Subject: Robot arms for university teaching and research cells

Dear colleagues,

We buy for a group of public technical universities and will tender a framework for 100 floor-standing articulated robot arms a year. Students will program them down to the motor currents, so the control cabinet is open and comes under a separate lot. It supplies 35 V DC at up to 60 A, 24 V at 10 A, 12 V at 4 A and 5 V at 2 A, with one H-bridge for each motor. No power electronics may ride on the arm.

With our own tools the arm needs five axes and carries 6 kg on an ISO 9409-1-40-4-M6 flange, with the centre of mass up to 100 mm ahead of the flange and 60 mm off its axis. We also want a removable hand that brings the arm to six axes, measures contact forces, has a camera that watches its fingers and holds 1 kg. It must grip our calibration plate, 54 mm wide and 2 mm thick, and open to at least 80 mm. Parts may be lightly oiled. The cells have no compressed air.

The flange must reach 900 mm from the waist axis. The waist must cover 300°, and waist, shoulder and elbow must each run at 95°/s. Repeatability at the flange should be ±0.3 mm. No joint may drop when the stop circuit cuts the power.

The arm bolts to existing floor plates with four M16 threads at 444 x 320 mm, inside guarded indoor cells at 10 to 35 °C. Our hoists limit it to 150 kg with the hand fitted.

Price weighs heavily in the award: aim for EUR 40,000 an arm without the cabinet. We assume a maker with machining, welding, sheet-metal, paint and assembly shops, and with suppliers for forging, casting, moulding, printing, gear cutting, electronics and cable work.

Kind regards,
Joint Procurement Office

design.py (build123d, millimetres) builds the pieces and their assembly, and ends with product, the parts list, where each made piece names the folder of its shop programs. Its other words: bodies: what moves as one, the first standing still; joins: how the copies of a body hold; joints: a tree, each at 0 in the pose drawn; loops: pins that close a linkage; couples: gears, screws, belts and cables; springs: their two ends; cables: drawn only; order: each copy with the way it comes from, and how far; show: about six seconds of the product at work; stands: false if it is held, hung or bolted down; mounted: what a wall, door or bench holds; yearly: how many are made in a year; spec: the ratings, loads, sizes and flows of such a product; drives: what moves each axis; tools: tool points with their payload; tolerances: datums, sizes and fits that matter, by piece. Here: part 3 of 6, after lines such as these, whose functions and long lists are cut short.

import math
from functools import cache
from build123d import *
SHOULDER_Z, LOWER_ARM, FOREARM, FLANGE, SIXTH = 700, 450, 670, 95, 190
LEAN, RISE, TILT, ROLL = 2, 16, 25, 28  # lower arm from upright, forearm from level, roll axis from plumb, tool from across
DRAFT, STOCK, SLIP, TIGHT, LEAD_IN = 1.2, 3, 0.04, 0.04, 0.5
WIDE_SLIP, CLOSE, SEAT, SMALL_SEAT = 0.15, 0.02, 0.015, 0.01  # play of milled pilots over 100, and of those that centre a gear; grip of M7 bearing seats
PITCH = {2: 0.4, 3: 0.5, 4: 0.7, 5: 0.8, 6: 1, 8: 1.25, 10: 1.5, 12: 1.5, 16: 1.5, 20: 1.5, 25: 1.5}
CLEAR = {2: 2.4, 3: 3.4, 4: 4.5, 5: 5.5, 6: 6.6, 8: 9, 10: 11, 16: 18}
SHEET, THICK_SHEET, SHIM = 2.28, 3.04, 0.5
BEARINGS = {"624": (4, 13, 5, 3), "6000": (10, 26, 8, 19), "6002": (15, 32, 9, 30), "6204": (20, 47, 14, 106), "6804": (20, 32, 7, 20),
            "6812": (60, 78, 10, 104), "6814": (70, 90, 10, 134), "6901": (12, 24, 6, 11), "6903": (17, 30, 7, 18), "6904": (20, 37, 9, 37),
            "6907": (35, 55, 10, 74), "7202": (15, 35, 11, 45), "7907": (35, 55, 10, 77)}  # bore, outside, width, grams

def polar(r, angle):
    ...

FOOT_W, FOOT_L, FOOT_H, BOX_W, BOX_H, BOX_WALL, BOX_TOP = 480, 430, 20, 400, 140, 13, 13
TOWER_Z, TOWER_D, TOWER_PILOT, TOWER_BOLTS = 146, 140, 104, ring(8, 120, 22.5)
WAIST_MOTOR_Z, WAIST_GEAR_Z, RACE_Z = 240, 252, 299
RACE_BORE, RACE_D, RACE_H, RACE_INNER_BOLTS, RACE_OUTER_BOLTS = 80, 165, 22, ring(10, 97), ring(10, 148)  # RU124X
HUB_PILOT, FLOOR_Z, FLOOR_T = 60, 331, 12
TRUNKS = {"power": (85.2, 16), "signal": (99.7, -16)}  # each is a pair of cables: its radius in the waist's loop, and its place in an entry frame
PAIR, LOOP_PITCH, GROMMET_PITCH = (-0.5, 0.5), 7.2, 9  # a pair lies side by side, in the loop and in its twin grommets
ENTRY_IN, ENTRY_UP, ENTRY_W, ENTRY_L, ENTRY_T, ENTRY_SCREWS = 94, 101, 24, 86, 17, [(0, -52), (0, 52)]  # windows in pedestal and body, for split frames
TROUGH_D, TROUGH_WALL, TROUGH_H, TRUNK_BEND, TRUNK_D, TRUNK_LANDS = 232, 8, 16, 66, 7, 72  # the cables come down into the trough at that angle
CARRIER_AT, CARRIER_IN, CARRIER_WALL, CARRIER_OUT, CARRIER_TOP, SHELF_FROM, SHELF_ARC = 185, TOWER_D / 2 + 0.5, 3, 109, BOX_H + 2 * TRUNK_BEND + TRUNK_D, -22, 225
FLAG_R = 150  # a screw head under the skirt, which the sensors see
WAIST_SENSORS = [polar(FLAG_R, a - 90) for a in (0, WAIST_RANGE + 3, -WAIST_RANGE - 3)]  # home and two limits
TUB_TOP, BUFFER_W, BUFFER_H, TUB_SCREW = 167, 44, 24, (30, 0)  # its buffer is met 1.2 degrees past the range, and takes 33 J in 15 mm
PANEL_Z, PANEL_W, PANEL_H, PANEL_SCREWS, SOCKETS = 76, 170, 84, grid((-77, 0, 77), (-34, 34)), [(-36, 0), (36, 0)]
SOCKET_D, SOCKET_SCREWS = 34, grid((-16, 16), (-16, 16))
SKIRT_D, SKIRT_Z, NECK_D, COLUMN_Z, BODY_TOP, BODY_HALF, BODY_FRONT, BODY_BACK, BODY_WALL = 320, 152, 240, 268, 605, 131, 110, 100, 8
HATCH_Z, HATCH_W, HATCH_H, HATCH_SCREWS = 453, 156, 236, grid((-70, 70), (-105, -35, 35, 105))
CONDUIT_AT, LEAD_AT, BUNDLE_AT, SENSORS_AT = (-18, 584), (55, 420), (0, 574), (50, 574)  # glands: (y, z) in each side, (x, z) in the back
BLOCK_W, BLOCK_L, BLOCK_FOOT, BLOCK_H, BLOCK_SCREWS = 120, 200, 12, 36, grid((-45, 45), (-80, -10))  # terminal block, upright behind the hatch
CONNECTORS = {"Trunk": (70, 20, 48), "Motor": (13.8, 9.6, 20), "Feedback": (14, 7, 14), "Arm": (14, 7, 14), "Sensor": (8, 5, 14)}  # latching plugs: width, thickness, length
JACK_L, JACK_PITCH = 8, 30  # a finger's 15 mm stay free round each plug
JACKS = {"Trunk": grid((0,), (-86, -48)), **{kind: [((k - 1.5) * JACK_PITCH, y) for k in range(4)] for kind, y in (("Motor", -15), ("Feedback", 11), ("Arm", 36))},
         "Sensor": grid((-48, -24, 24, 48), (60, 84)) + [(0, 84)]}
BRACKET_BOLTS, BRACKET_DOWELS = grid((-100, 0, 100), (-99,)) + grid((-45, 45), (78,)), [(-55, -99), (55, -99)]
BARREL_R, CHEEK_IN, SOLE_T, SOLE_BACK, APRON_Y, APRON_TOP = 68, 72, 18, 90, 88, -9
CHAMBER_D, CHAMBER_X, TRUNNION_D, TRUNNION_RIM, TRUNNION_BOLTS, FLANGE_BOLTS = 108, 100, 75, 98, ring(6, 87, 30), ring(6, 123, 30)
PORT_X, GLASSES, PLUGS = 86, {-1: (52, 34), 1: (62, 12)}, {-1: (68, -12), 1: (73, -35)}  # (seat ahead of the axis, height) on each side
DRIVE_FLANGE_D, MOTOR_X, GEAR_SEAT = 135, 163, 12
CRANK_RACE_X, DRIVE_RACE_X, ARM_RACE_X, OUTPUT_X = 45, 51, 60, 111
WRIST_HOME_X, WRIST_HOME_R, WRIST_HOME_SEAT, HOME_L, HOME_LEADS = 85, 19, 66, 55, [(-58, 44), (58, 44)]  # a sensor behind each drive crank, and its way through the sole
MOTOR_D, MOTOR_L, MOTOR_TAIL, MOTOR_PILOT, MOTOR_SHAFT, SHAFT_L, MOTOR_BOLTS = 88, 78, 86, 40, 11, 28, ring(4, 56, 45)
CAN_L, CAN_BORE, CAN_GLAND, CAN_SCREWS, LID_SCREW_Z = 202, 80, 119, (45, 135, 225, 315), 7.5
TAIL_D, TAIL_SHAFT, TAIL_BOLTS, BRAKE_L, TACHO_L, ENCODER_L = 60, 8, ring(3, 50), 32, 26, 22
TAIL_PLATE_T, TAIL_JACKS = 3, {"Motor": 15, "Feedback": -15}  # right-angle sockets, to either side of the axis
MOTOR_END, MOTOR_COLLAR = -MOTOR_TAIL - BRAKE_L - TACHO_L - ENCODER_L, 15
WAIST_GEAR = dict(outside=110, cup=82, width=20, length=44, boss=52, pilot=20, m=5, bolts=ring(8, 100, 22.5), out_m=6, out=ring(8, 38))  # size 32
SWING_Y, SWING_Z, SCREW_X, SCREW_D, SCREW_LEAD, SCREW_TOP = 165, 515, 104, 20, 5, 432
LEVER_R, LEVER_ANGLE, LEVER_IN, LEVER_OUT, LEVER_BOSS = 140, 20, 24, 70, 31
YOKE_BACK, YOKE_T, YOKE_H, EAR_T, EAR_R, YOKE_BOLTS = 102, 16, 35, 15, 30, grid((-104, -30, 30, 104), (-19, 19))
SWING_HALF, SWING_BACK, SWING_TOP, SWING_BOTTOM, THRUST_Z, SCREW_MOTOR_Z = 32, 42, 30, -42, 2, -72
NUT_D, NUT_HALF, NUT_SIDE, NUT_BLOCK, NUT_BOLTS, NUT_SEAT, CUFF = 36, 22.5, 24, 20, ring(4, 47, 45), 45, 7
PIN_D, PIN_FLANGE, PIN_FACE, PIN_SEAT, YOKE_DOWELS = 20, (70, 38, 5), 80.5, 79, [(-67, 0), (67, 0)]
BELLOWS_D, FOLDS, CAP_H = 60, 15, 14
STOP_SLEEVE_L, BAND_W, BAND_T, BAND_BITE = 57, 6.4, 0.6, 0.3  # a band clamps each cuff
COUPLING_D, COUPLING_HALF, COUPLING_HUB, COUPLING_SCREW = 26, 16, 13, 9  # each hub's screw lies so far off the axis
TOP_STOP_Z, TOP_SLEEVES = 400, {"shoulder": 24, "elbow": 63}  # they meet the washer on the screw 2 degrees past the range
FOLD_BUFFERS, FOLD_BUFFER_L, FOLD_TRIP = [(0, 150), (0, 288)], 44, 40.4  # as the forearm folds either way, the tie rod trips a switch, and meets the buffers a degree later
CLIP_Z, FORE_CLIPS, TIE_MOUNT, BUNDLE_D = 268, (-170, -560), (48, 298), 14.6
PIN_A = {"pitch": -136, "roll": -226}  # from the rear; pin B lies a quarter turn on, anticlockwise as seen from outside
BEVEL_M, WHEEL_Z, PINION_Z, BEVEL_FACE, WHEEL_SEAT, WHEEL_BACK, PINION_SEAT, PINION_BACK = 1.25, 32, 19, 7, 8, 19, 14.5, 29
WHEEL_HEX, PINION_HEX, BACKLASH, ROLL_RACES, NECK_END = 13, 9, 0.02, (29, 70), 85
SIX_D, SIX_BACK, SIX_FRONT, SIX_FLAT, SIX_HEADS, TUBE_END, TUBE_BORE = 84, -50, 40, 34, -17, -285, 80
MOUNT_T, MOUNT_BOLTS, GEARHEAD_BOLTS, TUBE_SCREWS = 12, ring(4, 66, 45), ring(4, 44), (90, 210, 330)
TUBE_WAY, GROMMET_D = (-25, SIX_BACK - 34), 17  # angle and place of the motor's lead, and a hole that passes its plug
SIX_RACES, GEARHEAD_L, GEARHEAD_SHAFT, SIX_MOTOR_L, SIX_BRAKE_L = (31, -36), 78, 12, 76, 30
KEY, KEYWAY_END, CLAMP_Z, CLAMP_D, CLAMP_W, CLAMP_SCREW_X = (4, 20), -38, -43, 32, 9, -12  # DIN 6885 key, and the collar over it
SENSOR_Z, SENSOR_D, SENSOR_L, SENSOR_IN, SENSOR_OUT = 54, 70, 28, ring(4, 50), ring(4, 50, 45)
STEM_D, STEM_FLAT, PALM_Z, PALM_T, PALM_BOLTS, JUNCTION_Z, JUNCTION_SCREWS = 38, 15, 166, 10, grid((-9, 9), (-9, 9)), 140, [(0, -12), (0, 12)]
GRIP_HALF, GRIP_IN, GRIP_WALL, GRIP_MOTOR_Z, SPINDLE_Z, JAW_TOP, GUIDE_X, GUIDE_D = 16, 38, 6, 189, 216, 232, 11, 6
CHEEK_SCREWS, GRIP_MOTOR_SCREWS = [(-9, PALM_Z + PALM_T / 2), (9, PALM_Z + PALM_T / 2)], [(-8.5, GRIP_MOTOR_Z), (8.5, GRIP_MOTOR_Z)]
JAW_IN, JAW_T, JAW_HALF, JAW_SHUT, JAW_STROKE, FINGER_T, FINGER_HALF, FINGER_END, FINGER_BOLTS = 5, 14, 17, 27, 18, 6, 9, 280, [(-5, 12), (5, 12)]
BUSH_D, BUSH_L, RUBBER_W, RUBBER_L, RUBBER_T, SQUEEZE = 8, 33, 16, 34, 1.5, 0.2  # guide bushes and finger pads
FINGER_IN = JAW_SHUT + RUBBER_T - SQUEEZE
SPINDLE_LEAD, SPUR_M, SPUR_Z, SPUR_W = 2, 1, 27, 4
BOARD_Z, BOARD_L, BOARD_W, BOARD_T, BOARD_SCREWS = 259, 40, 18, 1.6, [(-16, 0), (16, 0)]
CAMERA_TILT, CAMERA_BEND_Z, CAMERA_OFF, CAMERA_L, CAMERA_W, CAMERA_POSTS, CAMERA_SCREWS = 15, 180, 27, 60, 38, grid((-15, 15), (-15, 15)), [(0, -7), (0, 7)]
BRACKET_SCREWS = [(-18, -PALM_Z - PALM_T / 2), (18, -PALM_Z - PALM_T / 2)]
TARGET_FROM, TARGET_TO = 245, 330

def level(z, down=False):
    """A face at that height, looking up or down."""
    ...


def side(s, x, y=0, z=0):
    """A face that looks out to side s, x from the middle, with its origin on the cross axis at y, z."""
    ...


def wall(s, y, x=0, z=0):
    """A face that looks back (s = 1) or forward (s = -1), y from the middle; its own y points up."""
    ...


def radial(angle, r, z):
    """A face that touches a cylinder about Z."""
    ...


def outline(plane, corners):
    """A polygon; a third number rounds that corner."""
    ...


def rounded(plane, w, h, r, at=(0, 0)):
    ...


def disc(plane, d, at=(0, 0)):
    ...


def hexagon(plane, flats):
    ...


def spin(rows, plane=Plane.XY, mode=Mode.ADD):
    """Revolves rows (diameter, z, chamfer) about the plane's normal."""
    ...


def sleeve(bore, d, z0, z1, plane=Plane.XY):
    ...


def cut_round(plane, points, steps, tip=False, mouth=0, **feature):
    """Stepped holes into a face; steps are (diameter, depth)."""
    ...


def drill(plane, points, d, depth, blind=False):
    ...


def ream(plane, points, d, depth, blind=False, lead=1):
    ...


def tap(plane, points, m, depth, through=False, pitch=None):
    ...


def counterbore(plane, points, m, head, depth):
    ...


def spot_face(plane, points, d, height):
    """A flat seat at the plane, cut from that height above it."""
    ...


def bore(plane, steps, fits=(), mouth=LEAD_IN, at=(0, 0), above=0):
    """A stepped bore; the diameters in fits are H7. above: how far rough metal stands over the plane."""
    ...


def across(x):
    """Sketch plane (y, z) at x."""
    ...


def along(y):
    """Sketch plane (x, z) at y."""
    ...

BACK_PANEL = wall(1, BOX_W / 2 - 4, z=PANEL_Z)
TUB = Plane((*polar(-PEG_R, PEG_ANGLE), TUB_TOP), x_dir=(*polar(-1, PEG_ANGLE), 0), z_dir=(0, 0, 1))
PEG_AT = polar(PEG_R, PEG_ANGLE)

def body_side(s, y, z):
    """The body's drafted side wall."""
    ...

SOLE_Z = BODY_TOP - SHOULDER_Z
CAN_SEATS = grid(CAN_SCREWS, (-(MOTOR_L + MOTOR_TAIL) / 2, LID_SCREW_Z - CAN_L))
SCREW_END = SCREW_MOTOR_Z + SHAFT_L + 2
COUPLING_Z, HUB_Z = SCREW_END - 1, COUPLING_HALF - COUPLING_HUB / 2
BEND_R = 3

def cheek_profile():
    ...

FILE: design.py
@cache
def make_gripper_cheek():
    """Z runs outward from the inner face, Y along the tool."""
    with BuildPart() as part:
        extrude(cheek_profile(), GRIP_WALL)
        drill(level(GRIP_WALL), CHEEK_SCREWS, CLEAR[3], GRIP_WALL)
        drill(level(GRIP_WALL), [(0, GRIP_MOTOR_Z)], 10, GRIP_WALL)
        cut_round(level(GRIP_WALL), GRIP_MOTOR_SCREWS, [(4.3, 2.2), (CLEAR[2], GRIP_WALL)], kind="counterbore")
        ream(level(GRIP_WALL), [(-GUIDE_X, SPINDLE_Z), (GUIDE_X, SPINDLE_Z)], GUIDE_D - 0.03, GRIP_WALL)
        bore(level(0, down=True), [(13 - SMALL_SEAT, 5), (10, GRIP_WALL)], fits=[13 - SMALL_SEAT], at=(0, -SPINDLE_Z), mouth=0.3)
    return part.part


def jaw_profile():
    return rounded(wall(1, JAW_IN, z=(JAW_TOP + SPINDLE_Z - 12) / 2), 2 * JAW_HALF, JAW_TOP - SPINDLE_Z + 12, 2)


@cache
def make_jaw():
    """A long bush guides it on one rod, and reaches into the other jaw; the second rod keeps it from turning."""
    outer = wall(1, JAW_IN + JAW_T, z=SPINDLE_Z)
    with BuildPart() as part:
        extrude(jaw_profile(), JAW_T)
        ream(outer, [(0, 0)], 10, JAW_T)
        ream(outer, [(GUIDE_X, 0)], BUSH_D, JAW_T)
        ream(outer, [(-GUIDE_X, 0)], GUIDE_D + 0.03, JAW_T)
        room = BUSH_L - JAW_T - 2 * JAW_IN + 0.5
        spot_face(wall(-1, -JAW_IN - room, z=SPINDLE_Z), [(GUIDE_X, 0)], BUSH_D + 0.5, room)
        tap(level(JAW_TOP), FINGER_BOLTS, 3, 7.5)
    return part.part


@cache
def make_guide_bush():
    """It is bonded in while it sits on its rod, so that its bore keeps size and line"""
    way, seat = GUIDE_D + 0.03, BUSH_D - SLIP
    with BuildPart() as part:
        spin([(way, 0), (seat, 0, 0.2), (seat, BUSH_L, 0.2), (way, BUSH_L)])
    return part.part


@cache
def make_finger_pad():
    with BuildPart() as part:
        extrude(rounded(Plane.XY, RUBBER_W, RUBBER_L, 2), RUBBER_T)
    return part.part


def finger_profile():
    out, sole = FINGER_IN + FINGER_T, JAW_TOP + FINGER_T
    return outline(across(-FINGER_HALF), [(JAW_IN + 1, JAW_TOP), (out, JAW_TOP, 2), (out, FINGER_END, 2), (FINGER_IN, FINGER_END), (FINGER_IN, sole, 4), (JAW_IN + 1, sole)])


@cache
def make_finger():
    with BuildPart() as part:
        extrude(finger_profile(), 2 * FINGER_HALF)
        counterbore(level(JAW_TOP + FINGER_T), FINGER_BOLTS, 3, 3, FINGER_T)
        tap(wall(1, FINGER_IN + FINGER_T, z=BOARD_Z), [(y, x) for x, y in BOARD_SCREWS], 2, FINGER_T, through=True)
    return part.part


def tooth_flank(module, teeth, backlash):
    """(radius, half angle) of an involute tooth from root to tip."""
    pitch, involute = module * teeth / 2, lambda a: math.tan(a) - a
    base, root = pitch * math.cos(math.radians(20)), pitch - 1.25 * module
    half = (math.pi * module / 2 - backlash) / 2 / pitch + involute(math.radians(20))
    radii = [root] * (root < base) + [max(root, base) + (pitch + module - max(root, base)) * k / 4 for k in range(5)]
    return [(r, math.degrees(half - involute(math.acos(min(base / r, 1))))) for r in radii]


@cache
def make_spur_gear():
    flank = tooth_flank(SPUR_M, SPUR_Z, 0.08)
    with BuildPart() as part:
        spin([(4, 0, 0.2), (SPUR_M * (SPUR_Z + 2), 0), (SPUR_M * (SPUR_Z + 2), SPUR_W), (12, SPUR_W), (12, SPUR_W + 6, 0.3), (4, SPUR_W + 6, 0.2)])
        gap = [polar(r, a) for r, a in flank] + [polar(flank[-1][0] + 1, 180 / SPUR_Z)] + [polar(r, 360 / SPUR_Z - a) for r, a in flank[::-1]]
        with BuildSketch(), PolarLocations(0, SPUR_Z):
            Polygon(*gap, align=None)
        extrude(amount=SPUR_W, mode=Mode.SUBTRACT)
        tap(side(1, 6, 0, SPUR_W + 3), [(0, 0)], 3, 5, through=True)
    return part.part


@cache
def make_finger_board():
    with BuildPart() as part:
        extrude(rounded(Plane.XY, BOARD_L, BOARD_W, 1), BOARD_T)
        drill(level(BOARD_T), BOARD_SCREWS, 2.2, BOARD_T)
    return part.part


BEND_CENTRE = Vector(-GRIP_HALF - SHEET - BEND_R, 0, CAMERA_BEND_Z)
CAMERA_AXIS, CAMERA_OUT = Vector(*polar(1, 90 - CAMERA_TILT)), Vector(*polar(1, 180 - CAMERA_TILT))
CAMERA_SEAT = Plane(BEND_CENTRE + Vector(CAMERA_AXIS.X, 0, CAMERA_AXIS.Y) * (BEND_R + SHEET) + Vector(CAMERA_OUT.X, 0, CAMERA_OUT.Y) * CAMERA_OFF,
                    x_dir=(-CAMERA_OUT.X, 0, -CAMERA_OUT.Y), z_dir=(CAMERA_AXIS.X, 0, CAMERA_AXIS.Y))


@cache
def make_camera_bracket():
    centre, mid = Vector(BEND_CENTRE.X, BEND_CENTRE.Z), Vector(*polar(1, 45 - CAMERA_TILT / 2))
    with BuildPart() as part:
        with BuildSketch(along(CAMERA_W / 2 + 3)):
            with BuildLine():
                ends = []
                for r in (BEND_R, BEND_R + SHEET):
                    foot, heel, knee = Vector(centre.X + r, PALM_Z + 0.5), centre + Vector(r, 0), centre + CAMERA_AXIS * r
                    ends.append((foot, knee + CAMERA_OUT * (CAMERA_OFF + CAMERA_W / 2)))
                    Line(foot, heel)
                    ThreePointArc(heel, centre + mid * r, knee)
                    Line(knee, ends[-1][1])
                for a, b in zip(*ends):
                    Line(a, b)
            make_face()
        extrude(amount=CAMERA_W + 6)
        drill(side(-1, GRIP_HALF + SHEET), BRACKET_SCREWS, CLEAR[3], SHEET)
        drill(CAMERA_SEAT, CAMERA_POSTS + CAMERA_SCREWS, CLEAR[3], SHEET)
    return part.part


@cache
def make_lens_guard():
    with BuildPart() as part:
        extrude(rounded(Plane.XY, CAMERA_W, CAMERA_W, 4), SHEET)
        drill(level(SHEET), [(0, 0)], 22, SHEET)
        drill(level(SHEET), CAMERA_POSTS, CLEAR[3], SHEET)
    return part.part


# Bought parts, to their catalogue sizes
CAP_HEADS = {2: (3.8, 1.5), 3: (5.5, 2.5), 4: (7, 3), 5: (8.5, 4), 6: (10, 5), 8: (13, 6), 10: (16, 8)}  # ISO 4762: head, key
BUTTON_HEADS = {3: (5.7, 1.65, 2), 4: (7.6, 2.2, 2.5), 5: (9.5, 2.75, 3), 6: (10.5, 3.3, 4)}  # ISO 7380: head, height, key


def flat_on(r, z0, z1):
    """The flat of a shaft along Z."""
    extrude(outline(level(z0), [(r, -8), (r + 8, -8), (r + 8, 8), (r, 8)]), z1 - z0, mode=Mode.SUBTRACT)


def d_bore(d, flat, z0, z1):
    """A bore for a shaft with a flat."""
    half = math.sqrt(d * d / 4 - flat * flat)
    with BuildSketch(level(z0)) as sketch:
        with BuildLine():
            ThreePointArc((flat, half), (-d / 2, 0), (flat, -half))
            Line((flat, -half), (flat, half))
        make_face()
    extrude(sketch.sketch, z1 - z0, dir=(0, 0, 1), mode=Mode.SUBTRACT)


def tapped(table):
    for plane, points, m, depth in table:
        drill(plane, points, m, depth)


def threads(table, pitch=None):
    return [{"male": False, "d": m, "pitch": pitch or PITCH[m], "from": tuple(plane.from_local_coords(p)), "to": tuple(plane.from_local_coords((*p, -depth)))}
            for plane, points, m, depth in table for p in points]


def stud(d, pitch, z0, z1):
    return [{"male": True, "d": d, "pitch": pitch, "from": (0, 0, z0), "to": (0, 0, z1)}]


@cache
def make_cap_screw(m, length):
    head, key = CAP_HEADS[m]
    with BuildPart() as part:
        spin([(0, -length), (m, -length, 0.1 * m), (m, 0), (head, 0), (head, m, 0.1 * m), (0, m)])
        extrude(hexagon(level(0.45 * m), key), m, mode=Mode.SUBTRACT)
    return part.part


@cache
def make_button_screw(m, length):
    head, height, key = BUTTON_HEADS[m]
    with BuildPart() as part:
        spin([(0, -length), (m, -length, 0.1 * m), (m, 0), (head, 0), (head, 0.15 * height), (0.82 * head, 0.6 * height), (1.25 * key, height), (0, height)])
        extrude(hexagon(level(0.4 * height), key), height, mode=Mode.SUBTRACT)
    return part.part


@cache
def make_set_screw(m, length):
    with BuildPart() as part:
        spin([(0, -length), (m, -length, 0.12 * m), (m, 0), (0, 0)])
        extrude(hexagon(level(-m / 2), m / 2), m, mode=Mode.SUBTRACT)
    return part.part


@cache
def make_dowel(d, length):
    with BuildPart() as part:
        spin([(0, 0), (d, 0, 0.1 * d), (d, length, 0.1 * d), (0, length)])
    return part.part


@cache
def make_ring(bore_d, d, width):
    with BuildPart() as part:
        sleeve(bore_d, d, 0, width)
    return part.part


@cache
def make_lock_nut():
    with BuildPart() as part:
        extrude(hexagon(Plane.XY, 13), 4)
        drill(level(4), [(0, 0)], 8, 4)
    return part.part


@cache
def make_inner_ring(kind):
    bore_d, d, width, grams = BEARINGS[kind]
    land = bore_d + 0.32 * (d - bore_d)
    with BuildPart() as part:
        spin([(bore_d, 0, 0.3), (land, 0), (land, width), (bore_d, width, 0.3)])
    return part.part


@cache
def make_outer_ring(kind):
    """With the balls and their recessed seals."""
    bore_d, d, width, grams = BEARINGS[kind]
    lip, land = bore_d + 0.32 * (d - bore_d) + 0.5, d - 0.32 * (d - bore_d)
    with BuildPart() as part:
        spin([(lip, 0.3), (land, 0.3), (land, 0), (d, 0, 0.3), (d, width, 0.3), (land, width), (land, width - 0.3), (lip, width - 0.3)])
    return part.part


RACE_TAPS = [(level(RACE_H), RACE_INNER_BOLTS, 5, RACE_H)]


@cache
def make_waist_race(inner):
    with BuildPart() as part:
        if inner:
            sleeve(RACE_BORE, 123.5, 0, RACE_H)
            tapped(RACE_TAPS)
        else:
            sleeve(124.5, RACE_D, 0, RACE_H)
            counterbore(level(RACE_H), RACE_OUTER_BOLTS, 5, 6, RACE_H)
    return part.part


MOTOR_TAPS = [(level(0), MOTOR_BOLTS, 5, 12), (level(-MOTOR_TAIL, down=True), TAIL_BOLTS, 4, 12),
              *[(radial(a, CAN_BORE / 2, -(MOTOR_L + MOTOR_TAIL) / 2), [(0, 0)], 3, 6) for a in CAN_SCREWS]]
MOTOR_FLAT, SHAFT_TAP, HUB_END = MOTOR_SHAFT / 2 - 1, [(level(SHAFT_L), [(0, 0)], 5, 10)], SHAFT_L - GEAR_SEAT + 0.5


@cache
def make_motor_stator():
    with BuildPart() as part:
        spin([(MOTOR_COLLAR + 0.06, 3), (MOTOR_PILOT - 0.03, 3, 0.5), (MOTOR_PILOT - 0.03, 0), (MOTOR_D, 0, 1), (MOTOR_D, -MOTOR_L, 0.5), (CAN_BORE - 0.1, -MOTOR_L), (CAN_BORE - 0.1, -MOTOR_TAIL, 0.5),
              (TAIL_SHAFT + 0.06, -MOTOR_TAIL), (TAIL_SHAFT + 0.06, -72), (63, -72), (63, -14), (MOTOR_COLLAR + 0.06, -14)])
        tapped(MOTOR_TAPS)
    return part.part


@cache
def make_motor_rotor():
    end = MOTOR_END + 4
    with BuildPart() as part:
        spin([(0, SHAFT_L), (MOTOR_SHAFT, SHAFT_L, 0.5), (MOTOR_SHAFT, GEAR_SEAT + 1), (MOTOR_COLLAR, GEAR_SEAT + 1), (MOTOR_COLLAR, -14.1), (18, -14.1), (18, -18), (61, -18, 3), (61, -56, 3), (30, -56), (30, -69), (14, -69), (14, -71.9),
              (TAIL_SHAFT, -71.9), (TAIL_SHAFT, end, 0.5), (0, end)])
        flat_on(MOTOR_FLAT, GEAR_SEAT + 1, SHAFT_L)
        tapped(SHAFT_TAP)
    return part.part


@cache
def make_tail_case(length):
    """Brake, tachogenerator or encoder on a motor's tail"""
    with BuildPart() as part:
        spin([(TAIL_SHAFT + 1, 0), (TAIL_D, 0, 0.5), (TAIL_D, -length, 0.5), (TAIL_SHAFT + 1, -length), (TAIL_SHAFT + 1, -length + 3), (41, -length + 3), (41, -3), (TAIL_SHAFT + 1, -3)])
        drill(level(0), TAIL_BOLTS, CLEAR[4], length)
    return part.part


@cache
def make_tail_rotor(length, width):
    a, b = (width - length) / 2, -(width + length) / 2
    with BuildPart() as part:
        spin([(TAIL_SHAFT, -3.2), (16, -3.2), (16, a), (40, a), (40, b), (16, b), (16, -length + 3.2), (TAIL_SHAFT, -length + 3.2)])
    return part.part


def latch_section(corners):
    """A strip 3 wide down the middle of a plug's upper side; corners are (y, z)."""
    extrude(outline(across(0), corners), 1.5, both=True)


@cache
def jack(kind):
    """A keyed socket with its catch; the origin lies in its mouth."""
    w, h, length = CONNECTORS[kind]
    with BuildPart() as part:
        extrude(rounded(Plane.XY, w + 1, h + 1, 0.5), -JACK_L - 1)
        latch_section([(h / 2, -1.5), (h / 2 + 0.5, -1.5), (h / 2 + 1.2, -3.5), (h / 2 + 1.2, -4), (h / 2, -4)])
        extrude(rounded(Plane.XY, w - 1, h - 1, 0.3), -JACK_L, mode=Mode.SUBTRACT)
    return part.part


@cache
def make_plug(kind):
    """A crimp housing with its latch"""
    w, h, length = CONNECTORS[kind]
    top, end = h / 2, length - JACK_L
    with BuildPart() as part:
        extrude(rounded(Plane.XY, w, h, 0.5), end)
        extrude(rounded(Plane.XY, w - 1.2, h - 1.2, 0.4), 0.3 - JACK_L)
        latch_section([(top, 6), (top, 4.5), (top + 1.3, 4.5), (top + 1.3, -4.1), (top + 0.6, -4.1), (top + 0.6, -4.8), (top + 1.3, -6.5), (top + 2, -6.5), (top + 2, 6)])
    return part.part


TAIL_FACE = MOTOR_END - TAIL_PLATE_T
MOTOR_JACKS = {kind: Plane((-2, y, TAIL_FACE - 10), x_dir=(0, 1, 0), z_dir=(-1, 0, 0)) for kind, y in TAIL_JACKS.items()}


@cache
def make_motor_socket():
    """Its two sockets look toward the gland of the can, so the plugs lie flat under the lid"""
    with BuildPart() as part:
        spin([(0, MOTOR_END), (TAIL_D, MOTOR_END), (TAIL_D, TAIL_FACE, 0.5), (0, TAIL_FACE)])
        drill(level(MOTOR_END), TAIL_BOLTS, CLEAR[4], TAIL_PLATE_T)
        for kind, plane in MOTOR_JACKS.items():
            extrude(rounded(level(TAIL_FACE), 7, 12, 1, (plane.origin.X + 4.5, plane.origin.Y)), plane.origin.Z + CONNECTORS[kind][1] / 2 - TAIL_FACE)
            add(plane.location * jack(kind))
    return part.part


def make_circular_spline(gear):
    with BuildPart() as part:
        spin([(gear["cup"] + 0.2, 0), (gear["outside"], 0, 0.5), (gear["outside"], gear["width"], 0.5), (gear["cup"] + 0.2, gear["width"])])
        drill(level(gear["width"]), gear["bolts"], CLEAR[gear["m"]], gear["width"])
    return part.part


def make_flexspline(gear):
    cup, end, boss = gear["cup"], gear["length"], gear["boss"]
    with BuildPart() as part:
        spin([(cup - 2, 1), (cup, 1), (cup, gear["width"]), (cup - 0.8, gear["width"] + 1), (cup - 0.8, end - 2, 1), (boss, end - 2), (boss, end), (gear["pilot"], end), (gear["pilot"], end - 5),
              (boss, end - 5), (boss, end - 3), (cup - 2, end - 3, 0.6)])
        drill(level(end), gear["out"], CLEAR[gear["out_m"]], 5)
    return part.part


def make_wave_generator(gear):
    with BuildPart() as part:
        spin([(0, 1), (26, 1), (26, 3), (gear["cup"] - 2.1, 3, 0.5), (gear["cup"] - 2.1, 14, 0.5), (26, 14), (26, HUB_END), (0, HUB_END)])
        d_bore(MOTOR_SHAFT + SLIP, MOTOR_FLAT + SLIP / 2, 0, SHAFT_L)
    return part.part


CAP_RACE_Z = SCREW_TOP - CAP_H - 4


@cache
def make_ball_screw():
    with BuildPart() as part:
        spin([(0, SCREW_END), (MOTOR_SHAFT, SCREW_END, 0.5), (MOTOR_SHAFT, -14), (15, -14, 0.5), (15, THRUST_Z + 22), (SCREW_D, THRUST_Z + 22), (SCREW_D, TOP_STOP_Z, 0.3), (15, TOP_STOP_Z), (15, CAP_RACE_Z - 5, 0.3), (14, CAP_RACE_Z - 5),
              (14, CAP_RACE_Z), (10, CAP_RACE_Z), (10, CAP_RACE_Z + 8, 0.5), (0, CAP_RACE_Z + 8)])
        flat_on(MOTOR_FLAT, SCREW_END, SCREW_END + 20)
    return part.part

@cache
def make_ball_nut():
    d = NUT_D - 0.02
    with BuildPart() as part:
        spin([(SCREW_D + 0.06, -NUT_BLOCK - CUFF), (d, -NUT_BLOCK - CUFF, 0.5), (d, NUT_BLOCK), (58, NUT_BLOCK), (58, NUT_BLOCK + 10), (SCREW_D + 0.06, NUT_BLOCK + 10)])
        drill(level(NUT_BLOCK + 10), NUT_BOLTS, CLEAR[5], 10)
        extrude(rounded(level(-40), 44, 70, 1), 80, mode=Mode.INTERSECT)
    return part.part


HUB_SEATS = [side(1, 3, COUPLING_SCREW, z) for z in (HUB_Z, -HUB_Z)]
HUB_TAPS = [(seat.offset(-3.5), [(0, 0)], 3, 11) for seat in HUB_SEATS]


@cache
def make_coupling():
    """Both hubs are slit on +Y"""
    d, end, neck = COUPLING_D, COUPLING_HALF, COUPLING_HALF - COUPLING_HUB
    with BuildPart() as part:
        spin([(0, -end), (d, -end, 0.5), (d, -neck), (d - 4, -neck), (d - 4, neck), (d, neck), (d, end, 0.5), (0, end)])
        d_bore(MOTOR_SHAFT, MOTOR_FLAT, -end - 1, end + 1)
        for seat in HUB_SEATS:
            extrude(outline(level(seat.origin.Z), [(-0.5, 0), (0.5, 0), (0.5, d), (-0.5, d)]), COUPLING_HUB / 2, both=True, mode=Mode.SUBTRACT)
            counterbore(seat.offset(10), [(0, 0)], 3, 10, 13)
        tapped(HUB_TAPS)
    return part.part


@cache
def make_flanged_bush(d, length, flange):
    with BuildPart() as part:
        spin([(d + 0.07, 1 - length), (d + 2, 1 - length, 0.3), (d + 2, 0), (flange, 0), (flange, 1), (d + 0.07, 1)])
    return part.part


@cache
def make_bellows_clamp():
    """Its ear is pinched shut, and draws the band into the rubber"""
    inside = NUT_D + 2 - 2 * BAND_BITE
    with BuildPart() as part:
        sleeve(inside, inside + 2 * BAND_T, -BAND_W / 2, BAND_W / 2)
        extrude(rounded(level(0), 3.4, 5, 1, (inside / 2 + 1.7, 0)), BAND_W / 2, both=True)
        extrude(rounded(level(0), 3.4 - 2 * BAND_T, 5 - 2 * BAND_T, 0.4, (inside / 2 + 1.7, 0)), BAND_W / 2, both=True, mode=Mode.SUBTRACT)
    return part.part


@cache
def make_bellows(length, d, folds):
    """Its cuffs are stretched by 2% onto their seats."""
    step, root = (length - 2 * CUFF - 2) / folds, d - 16
    skin = [(NUT_D + 2, 0), (NUT_D + 2, CUFF)]
    for k in range(folds):
        z = CUFF + 1 + k * step
        skin += [(root, z + 0.06 * step), (d, z + 0.38 * step), (d, z + 0.62 * step), (root, z + 0.94 * step)]
    skin += [(NUT_D + 2, length - CUFF), (NUT_D + 2, length)]
    with BuildPart() as part:
        spin(skin + [(0.978 * NUT_D if k < 2 or k > len(skin) - 3 else u - 4, z) for k, (u, z) in enumerate(skin[::-1])])
    return part.part


@cache
def make_gland(m):
    with BuildPart() as part:
        spin([(0, -6), (m, -6, 0.5), (m, 0), (m + 4, 0), (m + 4, 20, 3), (0, 20)])
        extrude(hexagon(Plane.XY, m + 5), 5)
        drill(level(20), [(0, 0)], m - 3.8, 26)
    return part.part


@cache
def make_port_plug(window):
    with BuildPart() as part:
        spin([(0, -7), (16, -7, 0.5), (16, 0), (23, 0), (23, 5, 1), (0, 5)])
        if window:
            drill(level(5), [(0, 0)], 15, 1)
        else:
            extrude(hexagon(level(0), 8), 5, mode=Mode.SUBTRACT)
    return part.part


@cache
def make_o_ring():
    with BuildPart() as part:
        Torus(CHAMBER_D / 2 + 0.9, 0.9)
    return part.part


@cache
def make_socket():
    with BuildPart() as part:
        extrude(rounded(Plane.XY, 41, 41, 4), 3)
        spin([(0, -16), (SOCKET_D, -16, 1), (SOCKET_D, 22, 1), (SOCKET_D - 5, 22), (SOCKET_D - 5, 8), (0, 8)])
        extrude(rounded(level(8), 3, 4, 0.5, (0, SOCKET_D / 2 - 3)), 13)
        drill(level(3), SOCKET_SCREWS, CLEAR[3], 3)
    return part.part


@cache
def make_entry_frame():
    """Its two halves and their slit grommets close round the finished trunks, and grip them"""
    with BuildPart() as part:
        extrude(rounded(Plane.XY, ENTRY_W + 15, ENTRY_L + 34, 4), ENTRY_T)
        drill(level(ENTRY_T), ENTRY_SCREWS, CLEAR[5], ENTRY_T)
        drill(level(ENTRY_T), [(t * GROMMET_PITCH, y) for r, y in TRUNKS.values() for t in PAIR], TRUNK_D, ENTRY_T)
    return part.part


BLOCK_TAPS = [(level(0, down=True), [(x, -y) for x, y in BLOCK_SCREWS], 5, 10)]


@cache
def make_terminal_block():
    with BuildPart() as part:
        extrude(rounded(level(BLOCK_FOOT), BLOCK_W, BLOCK_L, 8), BLOCK_H - BLOCK_FOOT)
        for at in BLOCK_SCREWS:
            extrude(disc(Plane.XY, 16, at), BLOCK_FOOT)
        tapped(BLOCK_TAPS)
        for kind, places in JACKS.items():
            with Locations([(*at, BLOCK_H + JACK_L) for at in places]):
                add(jack(kind))
    return part.part


@cache
def make_waist_buffer():
    """It is squeezed into its tub"""
    with BuildPart() as part:
        extrude(rounded(level(-BUFFER_H), BUFFER_W - 1, BUFFER_W + 0.4, 5.5), BUFFER_H)
    return part.part


@cache
def make_fold_buffer():
    with BuildPart() as part:
        spin([(0, -8), (6, -8, 0.5), (6, 0), (25, 0), (25, FOLD_BUFFER_L, 2), (0, FOLD_BUFFER_L)])
    return part.part


CLIP_EYE = (16, 0, 10)


@cache
def make_cable_clip():
    with BuildPart() as part:
        extrude(rounded(Plane.XY, 22, 12, 2, (4, 0)), 1.5)
        sleeve(17, 20, -6, 6, Plane(CLIP_EYE, z_dir=(0, 1, 0)))
        drill(level(1.5), [(0, 0)], CLEAR[5], 1.5)
    return part.part


@cache
def make_tie_mount():
    with BuildPart() as part:
        extrude(rounded(Plane.XY, 25, 25, 2), 1.5)
        extrude(rounded(level(1.5), 12, 12, 1), 3)
        extrude(rounded(across(-7), 5, 1.5, 0.2, (0, 2.5)), 14, mode=Mode.SUBTRACT)
    return part.part


@cache
def make_mount_tie():
    """A spare tie, closed through the mount."""
    with BuildPart() as part:
        with BuildSketch(along(0)), Locations((11, 3.85)):
            SlotOverall(40, 3.9)
            SlotOverall(37.6, 1.5, mode=Mode.SUBTRACT)
        extrude(amount=2.3, both=True)
        extrude(rounded(level(1.5), 7, 9, 1, (33.5, 0)), 6)
    return part.part


@cache
def make_tape_band():
    with BuildPart() as part:
        sleeve(BUNDLE_D, BUNDLE_D + 1, -7.5, 7.5)
    return part.part


@cache
def make_cable_tie():
    with BuildPart() as part:
        sleeve(BUNDLE_D, BUNDLE_D + 2.6, -2.4, 2.4)
        extrude(rounded(side(1, BUNDLE_D / 2 + 0.3), 8, 8, 1), 5.5)
    return part.part


@cache
def make_grommet():
    with BuildPart() as part:
        spin([(6, 2), (GROMMET_D + 4, 2, 0.5), (GROMMET_D + 4, 0), (GROMMET_D, 0), (GROMMET_D, -3.6), (GROMMET_D + 3, -3.6), (GROMMET_D + 1, -5.2), (6, -5.2)])
    return part.part


def bevel_gear(teeth, mate, flats, front, back, hub, phase):
    """Straight bevel gear with its apex at the origin and a hexagon bore"""
    cone, reach = math.atan2(teeth, mate), BEVEL_M * math.hypot(teeth, mate) / 2
    sin, cos, toe = math.sin(cone), math.cos(cone), 1 - BEVEL_FACE / reach
    at = lambda k, h: (2 * k * (reach * sin + h * cos), k * (reach * cos - h * sin))
    rim, virtual = at(1, -2.8), teeth / cos
    flank = [polar(r, 180 / virtual - a) for r, a in tooth_flank(BEVEL_M, virtual, BACKLASH / 2)]
    flank.append((flank[-1][0] + 0.4, flank[-1][1] + 0.1))
    gap = flank + [(r, -w) for r, w in flank[::-1]]
    sections = [Wire.make_polygon([(at(k, r - BEVEL_M * virtual / 2)[0] / 2, k * w, at(k, r - BEVEL_M * virtual / 2)[1]) for r, w in gap]) for k in (toe - 0.06, 1.05)]
    cutter, floor = Solid.make_loft(sections, ruled=True), at(toe, -1.9)
    with BuildPart() as part:
        spin([(0, front), (flats + 4, front), floor, at(toe, BEVEL_M), at(1, BEVEL_M), rim, (rim[0], back - 2), (hub, back - 2), (hub, back), (0, back)])
        add([cutter.rotate(Axis.Z, phase + (k + 0.5) * 360 / teeth) for k in range(teeth)], mode=Mode.SUBTRACT)
        extrude(hexagon(level(front), flats), back - front, mode=Mode.SUBTRACT)
    return part.part


@cache
def make_bevel_wheel():
    return bevel_gear(WHEEL_Z, PINION_Z, WHEEL_HEX, WHEEL_SEAT, WHEEL_BACK - SHIM, 19, PIN_A["roll"] + TILT + 90)


@cache
def make_bevel_pinion():
    return bevel_gear(PINION_Z, WHEEL_Z, PINION_HEX, PINION_SEAT, PINION_BACK - SHIM, 17, 180 + ROLL + 180 / PINION_Z)


CLAMP_TAP = [(wall(1, -1, CLAMP_SCREW_X), [(0, 0)], 3, 11)]


@cache
def make_clamp_collar():
    """Its slit lies on -X"""
    with BuildPart() as part:
        sleeve(17, CLAMP_D, -CLAMP_W / 2, CLAMP_W / 2)
        extrude(outline(level(-CLAMP_W), [(-CLAMP_D, -1), (0, -1), (0, 1), (-CLAMP_D, 1)]), 2 * CLAMP_W, mode=Mode.SUBTRACT)
        counterbore(wall(1, CLAMP_D / 2, CLAMP_SCREW_X), [(0, 0)], 3, CLAMP_D / 2 - 4, CLAMP_D / 2)
        tapped(CLAMP_TAP)
    return part.part


GEARHEAD_Z = SIX_BACK - MOUNT_T
GEARHEAD_TAPS = [(level(GEARHEAD_Z), GEARHEAD_BOLTS, 4, 11)]
SIX_MOTOR_Z = GEARHEAD_Z - GEARHEAD_L
SIX_TAIL_Z = SIX_MOTOR_Z - SIX_MOTOR_L - SIX_BRAKE_L
SIXTH_JACK = Plane((0, 0, SIX_TAIL_Z - 23), x_dir=(*polar(1, TUBE_WAY[0] - 90), 0), z_dir=(*polar(1, TUBE_WAY[0]), 0))


@cache
def make_sixth_gearhead():
    with BuildPart() as part:
        spin([(GEARHEAD_SHAFT + 0.06, GEARHEAD_Z + 3), (27.97, GEARHEAD_Z + 3), (27.97, GEARHEAD_Z), (52, GEARHEAD_Z, 0.5), (52, SIX_MOTOR_Z, 0.5), (12, SIX_MOTOR_Z), (12, SIX_MOTOR_Z + 6),
              (44, SIX_MOTOR_Z + 6), (44, GEARHEAD_Z - 16), (GEARHEAD_SHAFT + 0.06, GEARHEAD_Z - 16)])
        tapped(GEARHEAD_TAPS)
    return part.part


@cache
def make_sixth_carrier():
    end = SIX_RACES[1] + 2
    with BuildPart() as part:
        spin([(0, end), (GEARHEAD_SHAFT, end, 0.5), (GEARHEAD_SHAFT, GEARHEAD_Z - 16.1), (43, GEARHEAD_Z - 16.1), (43, SIX_MOTOR_Z + 6.1), (7, SIX_MOTOR_Z + 6.1), (7, SIX_MOTOR_Z + 16), (0, SIX_MOTOR_Z + 16)])
        extrude(rounded(side(-1, 3.5, 0, KEYWAY_END - KEY[1] / 2 - 0.3), KEY[0], KEY[1], KEY[0] / 2 - 0.05), KEY[0])
    return part.part


@cache
def make_sixth_stator():
    """With the cases of the brake and the encoder behind it"""
    end = SIX_MOTOR_Z - SIX_MOTOR_L
    with BuildPart() as part:
        spin([(6.06, SIX_MOTOR_Z), (42, SIX_MOTOR_Z), (42, end), (38, end), (38, SIX_TAIL_Z - 19, 1), (0, SIX_TAIL_Z - 19), (0, SIX_TAIL_Z - 11), (6.06, SIX_TAIL_Z - 11),
              (6.06, SIX_TAIL_Z + 8), (30, SIX_TAIL_Z + 8), (30, end - 8), (6.06, end - 8), (6.06, end + 8), (30, end + 8),
              (30, SIX_MOTOR_Z - 8), (6.06, SIX_MOTOR_Z - 8)])
        add(SIXTH_JACK.location * jack("Arm"))
    return part.part


@cache
def make_sixth_rotor():
    end = SIX_MOTOR_Z - SIX_MOTOR_L
    with BuildPart() as part:
        spin([(0, SIX_MOTOR_Z + 15), (6, SIX_MOTOR_Z + 15), (6, SIX_MOTOR_Z - 8.1), (29, SIX_MOTOR_Z - 8.1), (29, end + 8.1), (6, end + 8.1), (6, end - 13), (28, end - 13), (28, end - 17), (6, end - 17),
              (6, SIX_TAIL_Z - 10), (0, SIX_TAIL_Z - 10)])
    return part.part


SENSOR_TAPS = [(level(SENSOR_Z + SENSOR_L), SENSOR_OUT, 5, 11)]


@cache
def make_force_sensor():
    top = SENSOR_Z + SENSOR_L
    with BuildPart() as part:
        spin([(20, SENSOR_Z), (SENSOR_D, SENSOR_Z, 1), (SENSOR_D, top - 9), (SENSOR_D - 4, top - 9), (SENSOR_D - 4, top - 7), (SENSOR_D, top - 7), (SENSOR_D, top, 1), (20, top)])
        counterbore(level(top), SENSOR_IN, 5, SENSOR_L - 12, SENSOR_L)
        tapped(SENSOR_TAPS)
    return part.part


@cache
def make_junction():
    with BuildPart() as part:
        extrude(rounded(Plane.XY, 22, 34, 3), 10)
        drill(level(10), JUNCTION_SCREWS, CLEAR[3], 10)
    return part.part


GRIP_MOTOR_TAPS = [(level(0), [(0, x) for x, z in GRIP_MOTOR_SCREWS], 2, 5)]
SPUR_Y = GRIP_IN + GRIP_WALL + 1


@cache
def make_grip_motor():
    with BuildPart() as part:
        spin([(4.06, 2), (9.97, 2), (9.97, 0), (22, 0, 0.3), (22, -30), (21, -30), (21, -68, 0.5), (0, -68), (0, -12), (12, -12), (12, -6), (4.06, -6)])
        tapped(GRIP_MOTOR_TAPS)
    return part.part


@cache
def make_grip_motor_shaft():
    end = SPUR_Y + SPUR_W + 6 - GRIP_IN
    with BuildPart() as part:
        spin([(0, end), (4, end, 0.3), (4, -6.1), (11, -6.1), (11, -11.9), (0, -11.9)])
        flat_on(1.5, end - 6, end)
    return part.part


@cache
def make_spindle():
    end = SPUR_Y + SPUR_W + 6
    with BuildPart() as part:
        spin([(0, end), (4, end, 0.3), (4, GRIP_IN), (6, GRIP_IN), (6, -GRIP_IN), (4, -GRIP_IN), (4, -GRIP_IN - 5, 0.3), (0, -GRIP_IN - 5)])
        flat_on(1.5, end - 6, end)
    return part.part


CAMERA_TAPS = [(level(0, down=True), CAMERA_SCREWS, 3, 7), (level(38), [(0, 0)], 12, 6)]
POST_TAPS = [(level(0, down=True), [(0, 0)], 3, 8), (level(CAMERA_L), [(0, 0)], 3, 8)]


@cache
def make_camera():
    with BuildPart() as part:
        extrude(rounded(Plane.XY, 30, 23, 2), 22)
        extrude(rounded(level(22), 16, 16, 1), 16)
        for z in (26, 33):
            extrude(rounded(level(z), 32, 23, 1), 1.6)
        tapped(CAMERA_TAPS)
    return part.part


@cache
def make_lens():
    with BuildPart() as part:
        spin([(0, -5), (12, -5), (12, 0), (21, 0), (21, CAMERA_L - 38, 1), (15, CAMERA_L - 38), (12, CAMERA_L - 40), (0, CAMERA_L - 40)])
    return part.part


@cache
def make_standoff():
    with BuildPart() as part:
        extrude(hexagon(Plane.XY, 5.5), CAMERA_L)
        tapped(POST_TAPS)
    return part.part


@cache
def make_target_plate():
    with BuildPart() as part:
        extrude(rounded(Plane.XY, TARGET_TO - TARGET_FROM, 2 * JAW_SHUT, 1), 2)
    return part.part


WORLD = Location()
SHOULDER = Pos(0, 0, SHOULDER_Z)
ARM = SHOULDER * Rot(LEAN, 0, 0)
CRANK = SHOULDER * Rot(-RISE, 0, 0)
ELBOW = Pos((ARM * Pos(0, 0, LOWER_ARM)).position)
FORE = ELBOW * Rot(-RISE, 0, 0)
CENTRE = Pos((FORE * Pos(0, -FOREARM, 0)).position)
WRIST = CENTRE * Rot(-TILT, 0, 0)
ROLLED = WRIST * Rot(0, 0, ROLL)
POST = ROLLED * Pos(0, 0, -SIXTH)
TOOL = POST * Rot(0, -90, 0)
YOKE = Pos(0, SWING_Y, SWING_Z)
NUT_AT = {"shoulder": (ARM * Pos(SCREW_X, *polar(LEVER_R, LEVER_ANGLE))).position, "elbow": (CRANK * Pos(-SCREW_X, LEVER_R, 0)).position}
SCREW_SIDE, TRAIN_SIDE = {"shoulder": 1, "elbow": -1}, {"pitch": -1, "roll": 1}
REACH = {axis: math.hypot(p.Y - SWING_Y, p.Z - SWING_Z) for axis, p in NUT_AT.items()}
SWING = {axis: Pos(p.X, SWING_Y, SWING_Z) * Rot(math.degrees(math.atan2(SWING_Y - p.Y, p.Z - SWING_Z)), 0, 0) for axis, p in NUT_AT.items()}
UPPER_BELLOWS = {axis: SCREW_TOP - CAP_H - NUT_SEAT - reach for axis, reach in REACH.items()}
LOWER_BELLOWS = {axis: reach - NUT_BLOCK - SWING_TOP - 8 for axis, reach in REACH.items()}

# Each copy is placed once, at its step of the assembly. Cap screws are class 12.9, button screws 10.9, all set with medium threadlocker.
PLACES, BODIES, JOINS, ORDER = {}, {"pedestal": []}, [], []
UP, DOWN = (0, 0, 1), (0, 0, -1)


def on(frame, plane):
    return frame * plane.location


def point(frame, *p):
    return tuple((frame * Pos(*p)).position)


def way(frame, *d):
    return tuple((frame * Pos(*(d or UP))).position - frame.position)


def place(piece, body, *frames):
    names = [f"{piece}-{len(PLACES.get(piece, [])) + k + 1}" for k in range(len(frames))]
    PLACES.setdefault(piece, []).extend(frames)
    BODIES.setdefault(body, []).extend(names)
    return names


def step(steps, names, frame=None, travel=0, side_of=UP):
    steps.append({"put": names, **({"from": way(frame, *side_of), "travel": travel} if travel else {})})


def put(steps, piece, body, frame, travel=0, side_of=UP, **joins):
    """One copy, which comes from side_of its own frame."""
    step(steps, names := place(piece, body, frame), frame, travel, side_of)
    JOINS.extend([names[0], other, kind] for kind, other in joins.items())
    return names[0]


def screws(steps, head, m, length, body, frame, points=((0, 0),), sunk=0):
    step(steps, names := place(f"{head} screw M{m}x{length}", body, *(frame * Pos(*p) for p in points)), frame, length + sunk + 2)
    return names


def dowels(steps, d, length, body, frame, points, tight_in, travel=None):
    step(steps, names := place(f"Dowel {d}x{length}", body, *(frame * Pos(*p) for p in points)), frame, travel or length + 2)
    press(tight_in, *names)
    return names


def bearing(steps, kind, frame, inner, outer, travel, side_of=UP, housing=None):
    """inner, outer: the bodies of its rings. Gives the inner ring. The shafts' k5 seats are drawn at the nominal size"""
    rings = place(f"Bearing {kind} inner", inner, frame) + place(f"Bearing {kind} outer", outer, frame)
    step(steps, rings, frame, travel, side_of)
    JOINS.append([rings[1], housing, "press"])
    return rings[0]


def press(shaft, *hubs):
    JOINS.extend([hub, shaft, "press"] for hub in hubs)


def group(steps, name, inside, frame, travel, side_of=UP):
    steps.append({"group": name, "steps": inside})
    step(steps, ["@" + name], frame, travel, side_of)


MOTORS = {}


def motor(axis, body, frame):
    """A servo motor with brake, tachogenerator, encoder and their socket on its tail. Gives its steps."""
    steps, rotor, z = [], f"{axis} rotor", -MOTOR_TAIL
    step(steps, pair := place("Motor stator", body, frame) + place("Motor rotor", rotor, frame))
    for unit, length in (("Wrist brake" if axis in TRAIN_SIDE else "Brake", BRAKE_L), ("Tacho", TACHO_L), ("Encoder", ENCODER_L)):
        step(steps, parts := place(f"{unit} case", body, frame * Pos(0, 0, z)) + place(f"{unit} rotor", rotor, frame * Pos(0, 0, z)), frame, 90, DOWN)
        press(pair[1], parts[1])
        z -= length
    socket = put(steps, "Motor socket", body, frame, 10, DOWN)
    screws(steps, "Cap", 4, 90, body, on(frame, level(TAIL_FACE, down=True)), TAIL_BOLTS)
    MOTORS[axis] = dict(by=pair, frame=frame, body=body, socket=socket, plugs={kind: on(frame, plane) for kind, plane in MOTOR_JACKS.items()})
    return steps


def plug_flat(steps, kind, body, frame, socket):
    """A plug comes in at an open end, and is pushed sideways into its socket until it latches."""
    steps.append({"put": (names := place(f"{kind} plug", body, frame)), "path": [way(frame, 0, 0, JACK_L + 1), way(frame, 0, 40, 0)]})
    JOINS.append([names[0], socket, "snap"])


def motor_can(steps, axis):
    """The lead is plugged in at the open end of the can, before the lid goes on."""
    body, frame = MOTORS[axis]["body"], MOTORS[axis]["frame"]
    put(steps, "Motor can", body, frame, CAN_L, DOWN)
    put(steps, "Can gland", body, on(frame, radial(180, MOTOR_D / 2, -CAN_GLAND)), 10)
    for kind, plug in MOTORS[axis]["plugs"].items():
        plug_flat(steps, kind, body, plug, MOTORS[axis]["socket"])
    put(steps, "Can lid", body, frame, 14, DOWN)
    for angle, z in CAN_SEATS:
        screws(steps, "Button", 3, 8, body, on(frame, radial(angle, MOTOR_D / 2, z)))


def wave_generator(steps, piece, axis, travel):
    """It slides onto the shaft's flat, and an end screw clamps it against the shaft's collar."""
    frame, rotor = MOTORS[axis]["frame"] * Pos(0, 0, GEAR_SEAT), f"{axis} rotor"
    put(steps, piece, rotor, frame, travel)
    put(steps, "Washer M5", rotor, frame * Pos(0, 0, HUB_END), travel)
    screws(steps, "Button", 5, 8, rotor, frame * Pos(0, 0, HUB_END + 1.2))


def keeper(steps, body, frame):
    """A wide washer on its screw."""
    put(steps, "Keeper washer", body, frame, 12)
    screws(steps, "Button", 5, 8, body, frame * Pos(0, 0, 1.5))


def entry_frame(body, frame, travel):
    """The trunks' plugs pass the bare window, and then the frame is closed round the trunks."""
    put(ORDER, "Entry frame", body, frame, travel)
    screws(ORDER, "Cap", 5, 25, body, frame * Pos(0, 0, ENTRY_T), ENTRY_SCREWS)
    return frame


def sensor(steps, kind, body, face, seat):
    """It is screwed in from behind until its gap is right, and locked by a nut, seat behind its face."""
    put(steps, f"{kind} sensor", body, face, HOME_L + 5)
    put(steps, "Lock nut", body, face * Pos(0, 0, seat), HOME_L - seat + 5)


# Pedestal and waist drive
put(ORDER, "Pedestal", "pedestal", WORLD)
gear_seat, race_seat = Pos(0, 0, WAIST_GEAR_Z), Pos(0, 0, RACE_Z)
put(tower := [], "Waist tower", "pedestal", WORLD)
group(tower, "waist motor", motor("waist", "pedestal", Pos(0, 0, WAIST_MOTOR_Z) * Rot(0, 0, -90)), WORLD, 100, DOWN)
screws(tower, "Cap", 5, 16, "pedestal", gear_seat * Pos(0, 0, -6), MOTOR_BOLTS)
wave_generator(tower, "Waist wave generator", "waist", 70)
put(tower, "Waist circular spline", "pedestal", gear_seat, 70)
screws(tower, "Cap", 5, 30, "pedestal", gear_seat * Pos(0, 0, WAIST_GEAR["width"]), WAIST_GEAR["bolts"])
put(output := [], "Waist hub", "body", WORLD)
step(output, place("Waist bearing inner", "body", race_seat) + place("Waist bearing outer", "pedestal", race_seat), WORLD, 40, DOWN)
put(output, "Waist flexspline", "body", gear_seat, 20, DOWN)
screws(output, "Cap", 6, 16, "body", on(gear_seat, level(WAIST_GEAR["length"] - 5, down=True)), WAIST_GEAR["out"])
group(tower, "waist output", output, WORLD, 70)
screws(tower, "Cap", 5, 25, "pedestal", race_seat * Pos(0, 0, RACE_H - 6), RACE_OUTER_BOLTS)
put(ORDER, "Loop carrier", "loop carrier", CARRIER := Rot(0, 0, CARRIER_AT), 30)
group(ORDER, "waist drive", tower, WORLD, 230)
screws(ORDER, "Cap", 8, 35, "pedestal", on(WORLD, level(BOX_H - BOX_TOP, down=True)), TOWER_BOLTS)
for kind, plug in MOTORS["waist"]["plugs"].items():
    put(ORDER, f"{kind} plug", "pedestal", plug, 210, snap=MOTORS["waist"]["socket"])
put(ORDER, "Waist buffer", "pedestal", tub := on(WORLD, TUB), BUFFER_H + 5, press="Pedestal-1")
keeper(ORDER, "pedestal", tub * Pos(*TUB_SCREW))
LOWER_ENTRY = entry_frame("pedestal", on(Pos(ENTRY_IN, 0), level(BOX_H - BOX_TOP, down=True)) * Rot(0, 0, 180), 140)
for kind, at in zip(("Home", "Limit", "Limit"), WAIST_SENSORS):
    sensor(ORDER, kind, "pedestal", on(Pos(*at), level(BOX_H + 2, down=True)), BOX_TOP + 2)
panel = on(WORLD, BACK_PANEL)
put(plate := [], "Connector plate", "pedestal", panel)
for name, at in zip(("Power socket", "Signal socket"), SOCKETS):  # from behind, so that a trunk comes off with its socket on
    put(plate, name, "pedestal", panel * Pos(*at, -3), 25, DOWN)
    screws(plate, "Button", 3, 6, "pedestal", on(panel * Pos(*at), level(-3, down=True)), SOCKET_SCREWS)
group(ORDER, "connector panel", plate, panel, 30)
screws(ORDER, "Button", 4, 10, "pedestal", panel * Pos(0, 0, THICK_SHEET), PANEL_SCREWS)

# Body and shoulder bracket
put(column := [], "Body", "body", WORLD)
screws(column, "Cap", 8, 10, "body", on(WORLD, level(SKIRT_Z, down=True)), [(0, FLAG_R)])
put(column, "Stop peg", "body", Pos(*PEG_AT), 60, press="Body-1")
group(ORDER, "body", column, WORLD, 200)
screws(ORDER, "Cap", 5, 35, "body", Pos(0, 0, FLOOR_Z + FLOOR_T), RACE_INNER_BOLTS)
UPPER_ENTRY = entry_frame("body", Pos(ENTRY_UP, 0, FLOOR_Z + FLOOR_T) * Rot(0, 0, 180), 290)
block = put(ORDER, "Terminal block", "body", BLOCK := on(WORLD, wall(-1, BODY_WALL - BODY_BACK, z=HATCH_Z)), 220)
screws(ORDER, "Button", 5, 16, "body", on(WORLD, wall(1, BODY_BACK, z=HATCH_Z)), BLOCK_SCREWS)
for kind, jacks in JACKS.items():
    step(ORDER, names := place(f"{kind} plug", "body", *(BLOCK * Pos(*at, BLOCK_H + JACK_L) for at in jacks)), BLOCK, 180)
    JOINS.extend([name, block, "snap"] for name in names)
dowels(ORDER, 8, 20, "body", Pos(0, 0, BODY_TOP - 11), BRACKET_DOWELS, "Body-1")
put(bracket := [], "Shoulder bracket", "body", SHOULDER)
for at in HOME_LEADS:
    put(bracket, "Gland M16", "body", on(SHOULDER * Pos(*at), level(SOLE_Z, down=True)), 10)
for s in (1, -1):
    put(bracket, "Sight glass", "body", on(SHOULDER, wall(-1, GLASSES[s][0], s * PORT_X, GLASSES[s][1])), 25)
    put(bracket, "Black grease plug" if s > 0 else "Painted grease plug", "body", on(SHOULDER, wall(-1, PLUGS[s][0], s * PORT_X, PLUGS[s][1])), 25)
group(ORDER, "bracket", bracket, WORLD, 40)
screws(ORDER, "Cap", 8, 20, "body", Pos(0, 0, BODY_TOP + SOLE_T - 8.5), BRACKET_BOLTS)
dowels(ORDER, 8, 20, "body", on(WORLD, wall(1, YOKE_BACK - 11, z=SWING_Z)), YOKE_DOWELS, "Body-1")
put(ORDER, "Screw bracket", "body", YOKE, 20, (0, 1, 0))
screws(ORDER, "Cap", 8, 25, "body", on(WORLD, wall(1, YOKE_BACK + YOKE_T - 8, z=SWING_Z)), YOKE_BOLTS)
for s in (1, -1):
    put(ORDER, "Gland M20", "body", on(WORLD, body_side(s, *CONDUIT_AT)), 10)
    put(ORDER, "Gland M20", "body", on(WORLD, body_side(s, *LEAD_AT)), 10)
    put(ORDER, "Gland M16", "body", on(WORLD, wall(1, BODY_BACK, s * SENSORS_AT[0], SENSORS_AT[1])), 10)
put(ORDER, "Gland M25", "body", on(WORLD, wall(1, BODY_BACK, *BUNDLE_AT)), 10)

# Lower arm with the elbow crank and the shoulder lever
NUT = {axis: SWING[axis] * Pos(0, 0, REACH[axis]) * Rot(0, 0, 90 - 90 * s) for axis, s in SCREW_SIDE.items()}
NUT_PIN = {axis: on(frame, side(1, -SCREW_X)) for axis, frame in NUT.items()}


def nut_pivot(steps, axis, lever, body):
    """A sleeve backs the first inner ring through the empty seat while the pin goes in; then the pin stands on its flange, and the second bearing is pressed on both rings."""
    frame, gimbal = NUT_PIN[axis], f"{axis} gimbal"
    near = bearing(steps, "6204", frame * Pos(0, 0, LEVER_OUT - 14), gimbal, body, 20, UP, lever)
    name = put(steps, f"{axis.capitalize()} nut pin", gimbal, frame, 70)
    press(name, near, bearing(steps, "6204", frame * Pos(0, 0, LEVER_IN), gimbal, body, 30, DOWN, lever))


def end_screw(steps, body, frame):
    put(steps, "End washer", body, frame, 5)
    screws(steps, "Button", 6, 12, body, frame * Pos(0, 0, SHEET))


put(crank := [], "Elbow crank", "elbow crank", CRANK)
SHOULDER_RINGS = {s: [bearing(crank, "6814", on(SHOULDER, side(s, CRANK_RACE_X)), "body", "elbow crank", 15, UP, "Elbow crank-1")] for s in (1, -1)}
nut_pivot(crank, "elbow", "Elbow crank-1", "elbow crank")
